Painters and floor layers own rollers of several lengths, from 12 to 20 inches, and today need a separate frame for each. They want one adjustable paint roller frame that takes them all. It is used by hand or on a pole, on walls, ceilings and floors, every working day. The roller is changed on site with painted hands, so the user should need no tool and have no loose part to drop. After work the frame is washed in water, often put away wet, and hung on a hook. It travels in a tool box, so it has to close up when a short roller is fitted.

| Need | Target or limit |
|---|---|
| Yearly volume | 30,000 |
| Rollers, length over end caps | 315 to 518 mm |
| Rollers, diameter | 45 to 105 mm |
| Holes in the end caps | 8.2 to 8.5 mm across, 35 mm deep |
| Changing a roller | By hand, nothing taken off the frame |
| Load on the roller | 50 N, lasting shift at either end under 1 mm |
| Set width | Holds 150 N along the roller |
| The roller's two ends | In line within 1 mm |
| Width when closed | 360 mm at most |
| Mass without roller | 500 g at most |
| Pole to be taken | Push-fit tip, 1:50 taper, 22.8 mm at its thick end, 65 mm long |
| Pull on the handle | 300 N without coming off |
| Hook for hanging | 8 mm |
| Life | Two years of daily trade use |
| Factory cost | €6 at most |

---

### What a 20 inch roller does to the frame

The longest roller sets the loads. Its 50 N goes in as 25 N at each end, up to 260 mm from the middle. I take two directions: square to the frame, and straight back toward the handle. I also take 25 N on one end alone, when the other end has run past the edge of a wall. That gives 25 × 260 = 6.5 N m, either twisting the frame on its handle or bending the handle sideways.

### Holding both ends, at any length

| Choice | Alternative | Why it loses |
|---|---|---|
| Support at both ends | An 8 mm axle held at one end | With 50 N at 260 mm the axle sags 7 mm and skews the roller by 2.3 degrees |
| Both arms slide | One arm slides | A 518 mm roller would sit about 102 mm off the handle's line, a 5 N m twist in the hand |
| Stepless clamp | Holes 10 mm apart | Up to 10 mm of end float |
| Open channel | Closed tube | It traps paint, and the clamp would squeeze the tube's walls |

So the frame is a U: a crossbar with two L-shaped arms that slide in it, and a stub pin on each arm.

### Opening far enough to load, closing far enough to carry

The arms close to 315 mm between their inner faces, or 327 mm overall. To load a 518 mm roller, the user pushes it home on one pin and swings the other end past the second pin. The first arm's nut is slackened by about three turns, so that the arm tips forward with the roller. The pins stand out 29 mm, so the frame opens to 550 mm and leaves 3 mm to spare.

Each arm therefore travels 117.5 mm. With the clamp bolt fixed 135 mm from the middle, the arm's slot would end 7 mm from the bend, where bending would distort it. I share the travel instead: 97.5 mm along the arm's slot and 20 mm along a slot in the crossbar. The slot now ends 27 mm from the bend. Its closed ends keep the arm captive.

The crossbar is 295 mm long and the arm's sliding leg 150.5 mm. Closed, the legs end 0.5 mm short of a spacer in the middle. With a 20 inch roller, 38 mm of each leg stays in the channel.

### A clamp for painted fingers

An M6 cup head bolt passes through arm and web to a wing nut. Its square neck sits in the arm's 6.8 mm slot, so it can't spin. The neck is 3 mm long and the arm 6 mm thick, so the head bears on the arm. A nut unscrewed all the way could drop, so the bolt's last thread is upset once the nut is on. The nut can then back off four turns, one more than loading takes.

I assume 1.5 N m from the fingers: 1.5 / (0.2 × 0.006) = 1,250 N of clamp. At a friction of 0.2, one face holds 250 N. With the longest roller, 25 N on a pin pries the bolt with at most 25 × 150.5 / 10.5 = 360 N.

### Crossbar, cover and shank

The channel is 27.1 × 8 mm with a 3 mm web and 2.4 mm flanges. It leaves the 22 mm arm 0.3 mm of play. At the shank hole its section modulus is about 68 mm³, so 6.5 N m gives 96 MPa. 6061-T6 yields at about 240. Each pin springs back about 5.5 mm under this load, both sides alike.

The flanges are sized by the 150 N along the roller, taken on one pin: 150 × 94 / 68 = 207 MPa. With 1.6 mm flanges the modulus would be 48 mm³, and the crossbar would yield at 123 N.

A 122 mm cover of the same profile faces the crossbar, flange tip on flange tip. At narrow settings it houses the legs' inner ends, and it backs the crossbar when the roller is pulled forward. When the roller is pushed back the tips can part, so I count the crossbar alone.

The M8 nuts are tightened to 18 N m, about 11 kN. A steel spacer carries this from web to web; without it the webs would bow inward. Friction under the rear nut alone holds about 12 N m against the 6.5 N m of twist.

The shank is 8 mm wire. Outside the grip its weakest section is the thread root, about 26.5 mm³, where 6.5 N m gives 245 MPa. The 150 N along the roller ask for more. The thread's end lies 113 mm from the pin's axis and sees 150 × 113 / 26.5 = 640 MPa. The plain wire enters the grip's plastic 195 mm from that axis and sees 150 × 195 / 50.3 = 582 MPa. Drawn C45 yields at about 500, so its thread would give way at 117 N. I take 42CrMo4, hardened and tempered to the strength of a 10.9 bolt, which yields at about 900 and adds no mass. A 35 degree bend tilts the grip out of the frame's plane to ease the wrist.

### A grip that can't pull off or turn

A plastic grip pushed onto plain wire relies on friction, which fades as the plastic creeps. I pinch the wire's end into a flat, 15.7 × 3.2 × 18 mm with a 6 mm hole, and mould the grip over the last 48 mm. Shoulders and hole offer 44 mm², so 300 N presses the plastic with 7 MPa.

The butt has a 1:50 socket, 68 mm long, for the pole. The hanging hole is about 10 mm across.

### Materials and processes at 30,000 a year

Steel arms of the same section would add about 290 g and break the mass limit, so arms and channels are aluminium. The cost aim decides two things: one extrusion die serves crossbar and cover, and one arm fits both sides.

| Piece | Material | Process | What it asks of the shape |
|---|---|---|---|
| Crossbar, cover | 6061-T6, anodised | Extruded, sawn; crossbar drilled and slotted in one set-up, cover drilled in a jig | Rounded corners, one constant section |
| Arm (2) | 5052-H32, anodised | Pierced, bent and parted in a progressive die; pin hole drilled, end bevelled | Inside radius 11 mm, slot clear of the bend |
| Pin (2) | C10C steel, zinc plated | Cold headed, knurled | Solid of revolution, shallow hollow |
| Shank | 42CrMo4 wire, zinc plated | Front end reduced to 7.1 mm and thread rolled, rear end flattened and pierced, bent, then hardened and tempered; baked after plating | Thread 10 mm clear of the bend |
| Grip | Polypropylene | Moulded over the shank | Draft, cores from both ends |

The clamp bolts, wing nuts, M8 nut, M8 lock nut, serrated washer and spacer are bought.

### Order of assembly

1. Press a pin into each arm and flare its tail.
2. Mould the grip over the shank.
3. Put rear nut, washer, crossbar and spacer on the shank.
4. Slide in the arms; fit bolts and wing nuts; upset each bolt's last thread.
5. Close the arms, put the cover over them and tighten the lock nut.

### Check against the brief

The changes asked for below, first of them a clamp that takes up the arm's play, aren't yet in the model that follows, and they hold up the release.

| Target | Verdict |
|---|---|
| Roller lengths | Met: opens from 315 to 550 mm |
| Diameters | Met: a 105 mm roller clears the shank's tip by 18 mm; the arms end 10 mm beyond the pin's axis |
| End caps | Met: pins 8 mm across, 29 mm long |
| Changing by hand | Met: wing nuts, kept on by the bolts' upset threads, and captive arms |
| 50 N, shift under 1 mm | Missed with rollers over about 455 mm: nothing yields, but an arm can swivel through its play and move its pin by up to 2.1 mm |
| Width holds 150 N | Met by calculation with clean, dry faces: the clamp holds 250 N. The limit needs a friction of 150 / 1,250 = 0.12, which wet or painted faces may not give; to be tested before release. With 150 N along the roller on one pin, the shank's thread sees 640 MPa of its 900, the crossbar 207 of its 240, and the arm at its slot 150 × 90 / 91 = 148 of about 190 |
| Ends in line within 1 mm | Missed with rollers over about 455 mm: up to 2.1 mm with the longest; about 0.3 mm from play when closed |
| Closed width | Met: 327 mm |
| Mass | Met: about 450 g, 14 g of it for the thicker flanges |
| Pole | Met at nominal size only: the tip ends 3.5 mm short of the socket's floor, which takes up 3.5 / 50 = 0.07 mm of diameter. Moulding varies more, so the socket must be narrower or deeper; fit and grip on the pole to be tested |
| 300 N pull | 7 MPa in the plastic; to be tested |
| Hook | Met: hole about 10 mm |
| Two years' use | Missed if every stroke carries 50 N square to the frame: the thread at the rear nut sees 50 × 104 / 26.5 = 196 MPa, or ±98, where a rolled M8 thread endures about ±50. The shank needs a thicker thread, then a life test with washing and wet storage, as zinc-plated steel touches aluminium |
| €6 | Not costed; the shared die, the common arm and the standard fasteners serve it, the hardened shank works against it |

The misalignment is the price of a crossbar that fits the closed width and of arms that slide freely. At 2.1 mm over 520 mm it tilts the roller by 0.2 degrees. The brief doesn't allow it: the clamp must take up the arm's play as the wing nut is tightened, and this has to be tried with paint in the channel.

The life test should watch the shank's thread, 8.6 mm of which stands bare behind the rear nut in full bending. Three smaller points stay open. The spacer is exactly as long as the two channels are deep inside, so tolerances decide whether it or the flange tips touch first; it must be made slightly longer. The pockets above the wire in the grip's mouth can hold paint and must be filled or made shallower. So can the closed 122 mm between crossbar and cover, which needs openings for rinsing.

design.py (build123d, millimetres) builds the pieces and their assembly, and ends with product, the parts list, where each made piece names the folder of its shop programs. Its other words: bodies: what moves as one, the first standing still; joins: how the copies of a body hold; joints: a tree, each at 0 in the pose drawn; after: joints that move first; holds_by: the pair that keeps a setting, or hand, or load; stops: copies that meet at the end of a range; order: each copy with the way it comes from, and how far; show: about six seconds of the product at work; stands: false if it is held, hung or bolted down; set: formed after fitting; yearly: how many are made in a year; spec: the ratings, loads, sizes and flows of such a product.

FILE: design.py
"""Adjustable double-arm paint roller frame for rollers of 12 to 20 inches."""
from math import cos, radians, sin, sqrt, tan

from build123d import *


# Crossbar and cover: two lengths of one extruded channel
CHANNEL_W, CHANNEL_D, WEB, FLANGE = 27.1, 8, 3, 2.4
CHANNEL_R, ROOT_R = 0.4, 0.2  # the inside corners clear the arm's edges
CROSSBAR_L, COVER_L = 295, 122
SHANK_HOLE = 8.4  # clearance for M8
BOLT_X, BOLT_TRAVEL, BOLT_SLOT = 115, 20, 6.4  # each clamp bolt runs outward in a slot of the crossbar's web

# Arms, and the opening between them
ARM_W, ARM_T, ARM_R = 22, 6, 11
REACH, TIP, TIP_R = 87, 10, 12
OPENING, OPENING_MIN, OPENING_MAX = 355, 315, 550  # a 12 inch roller with its caps, to a 20 inch one with its caps and a pin to pass
ARM_TRAVEL = [(OPENING_MIN - OPENING) / 2, (OPENING_MAX - OPENING) / 2 - BOLT_TRAVEL]  # along its bolt
LEG = 150.5  # closed, the sliding leg ends 0.5 short of the spacer
LEAD_IN, LEAD_ANGLE = 2, 30  # a bevel on the leg's end leads a slack arm in under the cover
SLOT_W = 6.8
PIN_HOLE, PIN_SINK = 6, 7.5

# Stub pins, for end caps with holes of 8.2 to 8.5
PIN_D, PIN_L, PIN_DOME = 8, 29, 2.5
TAIL_D = 6.1  # knurled, and pressed into the arm's drilled hole
HOLLOW_D, HOLLOW_DEPTH = 4, 2.5  # the hollow in the tail, its depth

# Clamp bolts, ISO 8678 M6 x 20, and cold-formed M6 wing nuts
BOLT_D, BOLT_PITCH, BOLT_L, HEAD_D, HEAD_H = 6, 1, 20, 13.5, 3
NECK, NECK_L, NECK_R = 6.2, 3, 1  # square neck, shorter than the arm is thick
HUB_D, HUB_TOP_D, HUB_H, WING_SPAN, WING_H, WING_T = 12, 9, 6, 27, 13, 3.2
WING_TURN, SLACKEN = (-70, 0), 90  # a quarter turn frees the arm

# The round ends of an arm's slot meet the neck's corners and stop the arm
NECK_LEAD = NECK / 2 - NECK_R - sqrt((SLOT_W / 2 - NECK_R) ** 2 - (NECK / 2 - NECK_R) ** 2)
SLOT_FROM, SLOT_TO = BOLT_X + BOLT_TRAVEL - OPENING_MAX / 2 - NECK_LEAD, BOLT_X - OPENING_MIN / 2 + NECK_LEAD

# Shank, its washer and its M8 nuts, which are tightened to 18 N m
SHANK_D, SHANK_PITCH, THREAD_L, SHANK_CHAMFER = 8, 1.25, 42, 0.8
SHANK_TIP, KNEE, BEND, BEND_R = 17, 48, 35, 40
FLAT_L, FLAT_W, FLAT_T, FLAT_R, FLAT_RUN = 18, 15.7, 3.2, 0.05, 9.6  # the rear end is pinched flat, and keys the grip against twist
EYE_D, EYE_AT = 6, 7  # a hole in the flat, which the grip's plastic fills
NUT_AF, NUT_H, LOCK_NUT_H, LOCK_HEX_H = 13, 6.8, 8, 5.8
WASHER_D, WASHER_T, WASHER_TEETH = 15, 1.6, 14
SPACER_D, SPACER_L = 13, 2 * (CHANNEL_D - WEB)  # carries the nuts' force from web to web

# Grip: y runs from the lips to the butt. A row is y, half width, corner x, corner z, half height, corner radius,
# and at the mouth a drop, as the lower lip is the longer one.
GRIP_START, GRIP_L = 21, 170
CREST_Y, CREST_LAND, CREST = 42, 2, (16, 15.5, 10.5, 15, 2)
HEAD_ROWS = [(0, 12.5, 11, 27, 28.5, 4, 2), (7, 12.5, 11.5, 19.5, 21.5, 3, 1.5), (15, 12.5, 12, 14.5, 17, 2.5, 0.5),
             (25, 12.5, 12, 10.5, 14.5, 2), (34, 13.5, 13, 10.5, 14.5, 2), (CREST_Y - CREST_LAND / 2, *CREST)]
HAND_ROWS = [(CREST_Y + CREST_LAND / 2, *CREST), (52, 13.5, 13, 9, 15, 4), (65, 13, 12, 8.5, 15, 5), (85, 13.5, 12.5, 8.5, 15, 5),
             (110, 13.5, 13, 8.5, 15, 5), (135, 13, 12.5, 8.5, 15, 5), (155, 13.5, 13, 8.5, 16, 5), (GRIP_L, 14, 13.5, 9.5, 17, 4)]
MOUTH_ROWS = [(-1, 11, 9.8, 23.5, 25, 4, 2), (7, 10.9, 10.1, 15.5, 17.5, 3, 1.5), (15, 10.8, 10.1, 11.5, 14, 2, 0.5), (25, 10.7, 10, 9, 12.3, 2)]
LIP_Z = 32
SCOOP = [(5, -LIP_Z), (1.5, -26), (4.5, -18), (8, -10), (9.5, 0), (7, 9), (2.5, 17), (0.5, 23), (6, LIP_Z)]  # the mouth's edge, y and z
LIP_CLIP = [(3.5, -LIP_Z), (16, -LIP_Z), (16, -19.5)]  # the lower lip's clipped corner, x and z
GROOVE, GROOVE_W, GROOVE_Y = [(-6, -25), (0, -26), (6, -25)], 1.2, 2.3  # a shallow groove across that lip, x and z, and its floor
HANG_Y, HANG_D, HANG_R, BUTT_R = 151, 10.5, 1, 1

# The grip is moulded over the shank: a boss round the wire, on a deck from wall to wall, and a slab round the flat
BOSS_Y, SHANK_DEPTH, BOSS_D, DECK_Z = 46, 48, 12.8, 0.3
WALL, RIB, DRAFT = 2.5, 1.8, 0.5
SLAB_T = 7.8  # at its root; the draft leaves 1.9 or more on each face of the flat
SHOULDER_W, SHOULDER_L = 18, 24  # the boss widens over the flat's shoulders
BORE_END = BOSS_Y + SHANK_DEPTH
BULKHEAD_Y = BORE_END - FLAT_L
POCKET_ROWS = [MOUTH_ROWS[-1], (BULKHEAD_Y, 10.2, 9.5, 8.5, 11.8, 2)]

# The pole socket: a round 1:50 cone, in which the tapered tip of a 22 mm push-fit pole wedges all round
SOCKET_D, SOCKET_TAPER = 22.8, 1 / 50
BELL_W, BELL_H, BELL_L = 23.8, 28, 5  # its oval lead-in

SHANK_END = GRIP_START + BORE_END
BEND_TANGENT = BEND_R * tan(radians(BEND / 2))
FRONT_RUN, REAR_RUN = SHANK_TIP + KNEE - BEND_TANGENT, SHANK_END - BEND_TANGENT
SHANK_PLACE, GRIP_PLACE = Pos(0, -SHANK_TIP, 0), Location((0, KNEE, 0), (-BEND, 0, 0)) * Pos(0, GRIP_START, 0)
ON_BASE = (Align.CENTER, Align.CENTER, Align.MIN)


def channel_section():
    """The extruded profile, its flange tips on x = 0."""
    with BuildSketch() as section:
        Rectangle(CHANNEL_D, CHANNEL_W, align=(Align.MIN, Align.CENTER))
        Rectangle(CHANNEL_D - WEB, CHANNEL_W - 2 * FLANGE, align=(Align.MIN, Align.CENTER), mode=Mode.SUBTRACT)
        fillet(section.vertices().group_by(Axis.X)[1], ROOT_R)
        corners = section.vertices().group_by(Axis.X)
        fillet(corners[0] + corners[-1], CHANNEL_R)
    return section.sketch


def channel(length):
    with BuildPart() as bar:
        with BuildSketch(Plane.YZ):
            add(channel_section())
        extrude(amount=length / 2, both=True)
        with Locations(Plane.XZ):
            Hole(SHANK_HOLE / 2)
    return bar.part


def make_crossbar():
    with BuildPart() as crossbar:
        add(channel(CROSSBAR_L))
        with BuildSketch(Plane.XZ), GridLocations(2 * BOLT_X + BOLT_TRAVEL, 0, 2, 1):
            SlotCenterToCenter(BOLT_TRAVEL, BOLT_SLOT)
        extrude(amount=-CHANNEL_D, mode=Mode.SUBTRACT)
    return crossbar.part


def make_cover():
    return channel(COVER_L)


def make_arm():
    """One part for both sides; its origin is the corner of the two inner faces."""
    with BuildPart() as arm:
        with BuildSketch() as plan:
            Polygon((-LEG, LEAD_IN), (LEAD_IN / tan(radians(LEAD_ANGLE)) - LEG, 0), (0, 0), (0, -REACH - TIP),
                    (ARM_T, -REACH - TIP), (ARM_T, ARM_T), (-LEG, ARM_T), align=None)
            fillet(plan.vertices().sort_by_distance((0, 0, 0))[0], ARM_R)
            fillet(plan.vertices().sort_by_distance((ARM_T, ARM_T, 0))[0], ARM_R + ARM_T)
        extrude(amount=ARM_W / 2, both=True)
        with BuildSketch(Plane.YZ):  # rounded tip
            with Locations((TIP_R - REACH - TIP, 0)):
                Rectangle(TIP_R + 1, ARM_W, align=(Align.MAX, Align.CENTER))
                Circle(TIP_R, mode=Mode.SUBTRACT)
        extrude(amount=ARM_T, mode=Mode.SUBTRACT)
        with BuildSketch(Plane.XZ):
            with Locations(((SLOT_FROM + SLOT_TO) / 2, 0)):
                SlotCenterToCenter(SLOT_TO - SLOT_FROM, SLOT_W)
        extrude(amount=-ARM_T, mode=Mode.SUBTRACT)
        with Locations(Plane.YZ * Pos(-REACH, 0, ARM_T)):
            CounterSinkHole(PIN_HOLE / 2, PIN_SINK / 2, ARM_T, 90)
    return arm.part


def make_pin():
    """As set: the shoulder is on z = 0, and the hollow tail is flared into the arm's countersink."""
    flare = (PIN_SINK - TAIL_D) / 2
    with BuildPart() as pin:
        with BuildSketch(Plane.XZ):
            with BuildLine():
                Polyline((PIN_D / 2, PIN_L - PIN_DOME), (PIN_D / 2, 0), (TAIL_D / 2, 0), (TAIL_D / 2, flare - ARM_T),
                         (PIN_SINK / 2, -ARM_T), (HOLLOW_D / 2 + flare, -ARM_T), (HOLLOW_D / 2, flare - ARM_T),
                         (HOLLOW_D / 2, HOLLOW_DEPTH - ARM_T), (0, HOLLOW_DEPTH - ARM_T), (0, PIN_L))
                TangentArc((0, PIN_L), (PIN_D / 2, PIN_L - PIN_DOME), tangent=(1, 0))
            make_face()
        revolve(axis=Axis.Z)
    return pin.part


def make_shank():
    """Its origin is the threaded tip, M8 x 1.25."""
    with BuildPart() as shank:
        with BuildLine(Plane.YZ):
            front = Line((0, 0), (FRONT_RUN, 0))
            bend = JernArc(front @ 1, front % 1, BEND_R, -BEND)
            Line(bend @ 1, bend @ 1 + bend % 1 * (REAR_RUN - FLAT_RUN - FLAT_L))
        with BuildSketch(Plane.XZ):
            Circle(SHANK_D / 2)
        sweep()
        tip, end = shank.faces().filter_by(GeomType.PLANE).sort_by(Axis.Y)
        chamfer(tip.edge(), SHANK_CHAMFER)
        root = Plane(end.center(), x_dir=(1, 0, 0), z_dir=end.normal_at()).offset(FLAT_RUN)
        with BuildSketch(root) as flat:
            RectangleRounded(FLAT_W, FLAT_T, FLAT_R)
        extrude(amount=FLAT_L)
        with BuildSketch(root.offset(-FLAT_RUN)) as neck:  # the pinch runs out in four flats with round corners
            RectangleRounded(SHANK_D, SHANK_D, SHANK_D / 2 - FLAT_R)
        loft([neck.sketch.face(), flat.sketch.face()])
        with Locations(root.offset(FLAT_L - EYE_AT)):
            Cylinder(EYE_D / 2, FLAT_T, rotation=(90, 0, 0), mode=Mode.SUBTRACT)
    return shank.part


def barrel(y, half_w, corner_x, corner_z, half_h, corner_r, drop=0):
    """A section of the grip: four arcs with rounded corners."""
    with BuildSketch(Plane((0, y, -drop), x_dir=(1, 0, 0), z_dir=(0, -1, 0))) as section:
        with BuildLine():
            for side in (1, -1):
                ThreePointArc((side * corner_x, -corner_z), (side * half_w, 0), (side * corner_x, corner_z))
                ThreePointArc((-corner_x, side * corner_z), (0, side * half_h), (corner_x, side * corner_z))
        make_face()
        fillet(section.vertices(), corner_r)
    return section.sketch.face()


def grip_body():
    """The outside, with its hanging hole."""
    with BuildPart() as body:
        loft([barrel(*row) for row in HEAD_ROWS])
        extrude(barrel(*HEAD_ROWS[-1]), amount=-CREST_LAND)
        loft([barrel(*row) for row in HAND_ROWS])
        fillet(body.faces().sort_by(Axis.Y)[-1].edges(), BUTT_R)
        with Locations(Location((0, HANG_Y, 0)), Location((0, HANG_Y, 0), (180, 0, 0))):
            Cone(HANG_D / 2 - 0.5, HANG_D / 2 + 0.5, LIP_Z, align=ON_BASE, mode=Mode.SUBTRACT)
        fillet(body.edges(Select.LAST).filter_by(GeomType.BSPLINE), HANG_R)
        with BuildSketch(Plane.XZ):
            Polygon(*LIP_CLIP, align=None)
            mirror(about=Plane.YZ)
        extrude(amount=-CREST_Y, mode=Mode.SUBTRACT)
    return body.part


def grip_insert():
    """The shank, as it lies in the grip."""
    return GRIP_PLACE.inverse() * SHANK_PLACE * make_shank()


def grip_mouth():
    """All that is open in front: the scoop between the lips, the drip cup, and the pockets above the deck."""
    with BuildPart() as boss:
        with BuildSketch(Plane.XZ.offset(-BULKHEAD_Y)):
            Circle(BOSS_D / 2)
            Rectangle(RIB, 2 * LIP_Z)
        extrude(amount=BULKHEAD_Y - BOSS_Y, taper=DRAFT)
        with BuildSketch(Plane.XZ.offset(-BULKHEAD_Y)), Locations((0, DECK_Z)):
            Rectangle(2 * LIP_Z, LIP_Z, align=(Align.CENTER, Align.MAX))
        extrude(amount=BULKHEAD_Y - BOSS_Y, taper=DRAFT)
        with BuildSketch(Plane.XZ.offset(-BULKHEAD_Y)):
            Rectangle(SHOULDER_W, SLAB_T)
        with BuildSketch(Plane.XZ.offset(SHOULDER_L - BULKHEAD_Y)):
            Rectangle(SHANK_D, SLAB_T - 2 * SHOULDER_L * tan(radians(DRAFT)))
        loft()
    with BuildPart() as mouth:
        loft([barrel(*row) for row in MOUTH_ROWS])
        loft([barrel(*row) for row in POCKET_ROWS])
        add(boss.part, mode=Mode.SUBTRACT)
        with BuildSketch(Plane.YZ):
            with BuildLine():
                Spline(*SCOOP)
                Polyline(SCOOP[-1], (-5, LIP_Z), (-5, -LIP_Z), SCOOP[0])
            make_face()
        extrude(amount=CREST[0], both=True)
        with BuildSketch(Plane.XZ.offset(-GROOVE_Y)):
            SlotArc(Edge.make_three_point_arc(*GROOVE), GROOVE_W)
        extrude(amount=GROOVE_Y)
    return mouth.part


def grip_socket():
    """The room in the butt: the pole's cone and its lead-in, and the pocket below the deck."""
    floor, rim = BOSS_Y + WALL, GRIP_L - BELL_L
    with BuildPart() as boss:
        with BuildSketch(Plane.XZ.offset(-floor)):
            Rectangle(2 * LIP_Z, SLAB_T)
        extrude(amount=floor - BORE_END - WALL, taper=DRAFT)
        with BuildSketch(Plane.XZ.offset(-floor)):
            Circle(BOSS_D / 2)
        extrude(amount=BOSS_Y - BULKHEAD_Y, taper=DRAFT)
        with BuildSketch(Plane.XZ.offset(-floor)):
            Rectangle(2 * LIP_Z, LIP_Z, align=(Align.CENTER, Align.MIN))
        extrude(amount=BOSS_Y - BULKHEAD_Y)
    with BuildPart() as socket:
        with BuildSketch(Plane.XZ.offset(-rim)):
            Circle(SOCKET_D / 2)
        with BuildSketch(Plane.XZ.offset(-GRIP_L)):
            Ellipse(BELL_W / 2, BELL_H / 2)
        loft()
        with Locations(Plane.XZ.offset(-rim)):
            Cone(SOCKET_D / 2, (SOCKET_D - SOCKET_TAPER * (rim - floor)) / 2, rim - floor, align=ON_BASE)
        add(boss.part, mode=Mode.SUBTRACT)
    return socket.part


def make_grip():
    with BuildPart() as grip:
        add(grip_body())
        add(grip_mouth(), mode=Mode.SUBTRACT)
        add(grip_socket(), mode=Mode.SUBTRACT)
        add(grip_insert(), mode=Mode.SUBTRACT)
    return grip.part


def make_clamp_bolt():
    with BuildPart() as bolt:
        with BuildSketch(Plane.XZ):
            with BuildLine():
                Polyline((HEAD_D / 2, 0.6), (HEAD_D / 2, 0), (BOLT_D / 2, 0), (BOLT_D / 2, 0.5 - BOLT_L),
                         (BOLT_D / 2 - 0.5, -BOLT_L), (0, -BOLT_L), (0, HEAD_H))
                TangentArc((0, HEAD_H), (HEAD_D / 2, 0.6), tangent=(1, 0))
            make_face()
        revolve(axis=Axis.Z)
        with BuildSketch():
            RectangleRounded(NECK, NECK, NECK_R)
        extrude(amount=-NECK_L)
    return bolt.part


def make_wing_nut():
    with BuildPart() as nut:
        with BuildSketch(Plane.XZ):
            Polygon((HUB_D / 2 - 1, 0), (WING_SPAN / 2, WING_H - 3.5), (WING_SPAN / 2 - 4.5, WING_H),
                    (BOLT_D / 2, HUB_H - 1), align=None)
            mirror(about=Plane.YZ)
        extrude(amount=WING_T / 2, both=True)
        fillet(nut.edges(), 0.8)
        Cone(HUB_D / 2, HUB_TOP_D / 2, HUB_H, align=ON_BASE)
        Hole(BOLT_D / 2)
    return nut.part


def make_nut(height=NUT_H):
    with BuildPart() as nut:
        Cylinder(NUT_AF / sqrt(3), height, align=ON_BASE)
        chamfer(nut.edges().filter_by(GeomType.CIRCLE), 0.95)
        with BuildSketch():
            RegularPolygon(NUT_AF / 2, 6, major_radius=False)
        extrude(amount=height, mode=Mode.INTERSECT)
        Hole(SHANK_D / 2)
    return nut.part


def make_lock_nut():
    with BuildPart() as nut:
        add(make_nut(LOCK_HEX_H))
        with Locations((0, 0, LOCK_HEX_H)):  # crown rolled over the nylon ring
            Cylinder(NUT_AF / 2 - 0.4, LOCK_NUT_H - LOCK_HEX_H, align=ON_BASE)
        fillet(nut.edges().sort_by(Axis.Z)[-1], 1.2)
        Hole(SHANK_D / 2)
    return nut.part


def make_spacer():
    with BuildPart() as spacer:
        Cylinder(SPACER_D / 2, SPACER_L, align=ON_BASE)
        Hole(SHANK_HOLE / 2)
    return spacer.part


def make_lock_washer():
    with BuildPart() as washer:
        with BuildSketch():
            Circle(WASHER_D / 2)
            Circle(SHANK_HOLE / 2, mode=Mode.SUBTRACT)
            with PolarLocations(WASHER_D / 2, WASHER_TEETH):
                Rectangle(3.5, 1, rotation=20, mode=Mode.SUBTRACT)
        extrude(amount=WASHER_T)
    return washer.part


HEIGHT = (GRIP_START + GRIP_L - BUTT_R) * sin(radians(BEND)) + (HAND_ROWS[-1][4] - BUTT_R) * cos(radians(BEND)) + BUTT_R
YOKE = Location((0, 0, HEIGHT), (0, 0, 90))
ARM_Y = CHANNEL_D - WEB - ARM_T
PIN_Y = ARM_Y - REACH

if __name__ == "__main__":
    arm, pin, bolt, wing_nut = make_arm(), make_pin(), make_clamp_bolt(), make_wing_nut()
    assembly = Compound(children=[
        YOKE * make_crossbar(),  # Crossbar-1
        YOKE * Rot(0, 0, 180) * make_cover(),  # Cover-1
        YOKE * Location((-OPENING / 2, ARM_Y, 0), (0, 180, 0)) * arm,  # Arm-1
        YOKE * Location((OPENING / 2, ARM_Y, 0)) * arm,  # Arm-2
        YOKE * Location((-OPENING / 2, PIN_Y, 0), (0, 90, 0)) * pin,  # Pin-1
        YOKE * Location((OPENING / 2, PIN_Y, 0), (0, -90, 0)) * pin,  # Pin-2
        YOKE * Location((-BOLT_X, ARM_Y, 0), (90, 0, 0)) * bolt,  # Clamp bolt-1
        YOKE * Location((BOLT_X, ARM_Y, 0), (90, 0, 0)) * bolt,  # Clamp bolt-2
        YOKE * Location((-BOLT_X, CHANNEL_D, 0), (-90, 0, WING_TURN[0])) * wing_nut,  # Wing nut-1
        YOKE * Location((BOLT_X, CHANNEL_D, 0), (-90, 0, WING_TURN[1])) * wing_nut,  # Wing nut-2
        YOKE * SHANK_PLACE * make_shank(),  # Shank-1
        YOKE * Location((0, -SPACER_L / 2, 0), (-90, 0, 0)) * make_spacer(),  # Spacer-1
        YOKE * Location((0, CHANNEL_D, 0), (-90, 0, 0)) * make_lock_washer(),  # Lock washer-1
        YOKE * Location((0, CHANNEL_D + WASHER_T, 0), (-90, 0, 30)) * make_nut(),  # Rear nut-1
        YOKE * Location((0, -CHANNEL_D, 0), (90, 0, 0)) * make_lock_nut(),  # Lock nut-1
        YOKE * GRIP_PLACE * make_grip(),  # Grip-1
    ])

SIDES = [("left", 1, -1), ("right", 2, 1)]  # name, copy, outward way along y


def both(**joints):
    return {f"{side} {joint}": value for side, _, _ in SIDES for joint, value in joints.items()}


product = {
    "name": "Adjustable paint roller frame",
    "yearly": 30000,
    "pieces": {
        "Crossbar": {"folder": "crossbar", "material": "aluminium 6061-T6", "finish": "anodised aluminium"},
        "Cover": {"folder": "cover", "material": "aluminium 6061-T6", "finish": "anodised aluminium"},
        "Arm": {"folder": "arm", "material": "aluminium 5052-H32", "finish": "anodised aluminium"},
        "Pin": {"folder": "pin", "material": "cold-heading steel C10C", "finish": "zinc steel", "set": True},
        "Shank": {"folder": "shank", "material": "steel 42CrMo4", "finish": "zinc steel",
                  "threads": [{"male": True, "d": SHANK_D, "pitch": SHANK_PITCH, "from": [0, 0, 0], "to": [0, THREAD_L, 0]}]},
        "Grip": {"folder": "grip", "material": "PP", "finish": "#ffd52e plastic"},
        "Clamp bolt": {"bought": "ISO 8678 cup head square neck bolt M6x20", "material": "steel", "finish": "zinc steel",
                       "threads": [{"male": True, "d": BOLT_D, "pitch": BOLT_PITCH, "from": [0, 0, -NECK_L], "to": [0, 0, -BOLT_L]}]},
        "Wing nut": {"bought": "cold-formed wing nut M6, square wings", "material": "steel", "finish": "zinc steel",
                     "threads": [{"male": False, "d": BOLT_D, "pitch": BOLT_PITCH, "from": [0, 0, 0], "to": [0, 0, HUB_H]}]},
        "Rear nut": {"bought": "ISO4032 M8"},
        "Lock nut": {"bought": "DIN 985 nylon-insert nut M8, class 8", "material": "steel", "finish": "zinc steel",
                     "threads": [{"male": False, "d": SHANK_D, "pitch": SHANK_PITCH, "from": [0, 0, 0], "to": [0, 0, LOCK_NUT_H]}]},
        "Spacer": {"bought": "plain spacer 8.4 x 13 x 10", "material": "steel", "finish": "zinc steel"},
        "Lock washer": {"bought": "DIN 6798 A serrated lock washer 8.4", "material": "spring steel", "finish": "zinc steel"},
    },
    "bodies": {
        "frame": ["Crossbar-1"],
        **{f"{side} arm": [f"Arm-{n}", f"Pin-{n}"] for side, n, _ in SIDES},
        **{f"{side} bolt": [f"Clamp bolt-{n}"] for side, n, _ in SIDES},
        **{f"{side} nut": [f"Wing nut-{n}"] for side, n, _ in SIDES},
    },
    "joins": [["Grip-1", "Shank-1", "overmould"],
              *([f"Pin-{n}", f"Arm-{n}", how] for _, n, _ in SIDES for how in ("press", "stake"))],

    "joints": [
        # A slackened bolt floats along the crossbar's slot and takes its arm along; its square neck in the arm's slot keeps it from turning
        *({"name": f"{side} float", "type": "slide", "on": "frame", "moves": f"{side} bolt", "at": [-CHANNEL_D, way * BOLT_X, HEIGHT],
           "axis": [0, way, 0], "range": [0, BOLT_TRAVEL], "after": {f"{side} clamp": SLACKEN},
           "holds_by": [f"Wing nut-{n}", "Crossbar-1"]} for side, n, way in SIDES),
        # The bolt's last thread, upset once the nut is on, ends the nut's run
        *({"name": f"{side} clamp", "type": "screw", "on": f"{side} bolt", "moves": f"{side} nut", "at": [-CHANNEL_D, way * BOLT_X, HEIGHT],
           "axis": [-1, 0, 0], "pitch": BOLT_PITCH, "range": [0, 360 * (BOLT_L - ARM_T - WEB - HUB_H - BOLT_PITCH) / BOLT_PITCH]}
          for side, _, way in SIDES),
        *({"name": f"{side} slide", "type": "slide", "on": f"{side} bolt", "moves": f"{side} arm", "at": [-ARM_Y, way * BOLT_X, HEIGHT],
           "axis": [0, way, 0], "range": ARM_TRAVEL, "after": {f"{side} clamp": SLACKEN},
           "holds_by": [f"Clamp bolt-{n}", f"Arm-{n}"]} for side, n, way in SIDES),
    ],

    "stops": [
        *({"joint": f"{side} slide", "at": end, "between": [f"Clamp bolt-{n}", f"Arm-{n}"]} for side, n, _ in SIDES for end in ARM_TRAVEL),
        *({"joint": f"{side} float", "at": end, "between": [f"Clamp bolt-{n}", "Crossbar-1"]} for side, n, _ in SIDES for end in (0, BOLT_TRAVEL)),
    ],
    "order": [
        *({"group": f"{side} arm", "steps": [{"put": [f"Arm-{n}"]}, {"put": [f"Pin-{n}"], "from": [0, -way, 0], "travel": 15}]}
          for side, n, way in SIDES),
        {"put": ["Shank-1"]},
        {"put": ["Grip-1"], "from": [-cos(radians(BEND)), 0, -sin(radians(BEND))], "travel": 105},  # moulded on
        *({"put": [copy], "from": [1, 0, 0], "travel": 45} for copy in ("Rear nut-1", "Lock washer-1", "Crossbar-1", "Spacer-1")),
        *({"put": [f"@{side} arm"], "from": [0, way, 0], "travel": 130} for side, _, way in SIDES),
        {"put": ["Clamp bolt-1", "Clamp bolt-2"], "from": [1, 0, 0], "travel": 30},
        {"put": ["Wing nut-1", "Wing nut-2"], "from": [-1, 0, 0], "travel": 20},
        *({"put": [copy], "from": [1, 0, 0], "travel": 25} for copy in ("Cover-1", "Lock nut-1")),  # the arms line the cover up
    ],
    "show": [
        {"move": both(clamp=SLACKEN), "seconds": 1},
        {"move": both(slide=ARM_TRAVEL[1], float=BOLT_TRAVEL), "seconds": 1.6},
        {"move": both(slide=ARM_TRAVEL[0], float=0), "seconds": 1.8},
        {"move": both(slide=0), "seconds": 0.6},
        {"move": both(clamp=0), "seconds": 1},
    ],
    "stands": False,
    "spec": {
        "size": [None, OPENING + 2 * ARM_T, None],
        "grams": 450,
        "loads": [{"on": "Grip-1", "newtons": 300, "way": [-cos(radians(BEND)), 0, -sin(radians(BEND))]},
                  *({"on": f"Pin-{n}", "newtons": 25, "way": way} for way in ([0, 0, 1], [-1, 0, 0]) for _, n, _ in SIDES),  # 50 N on the roller
                  *({"joint": joint, "newtons": newtons} for joint, newtons in both(slide=150, float=150).items())],
    },
}
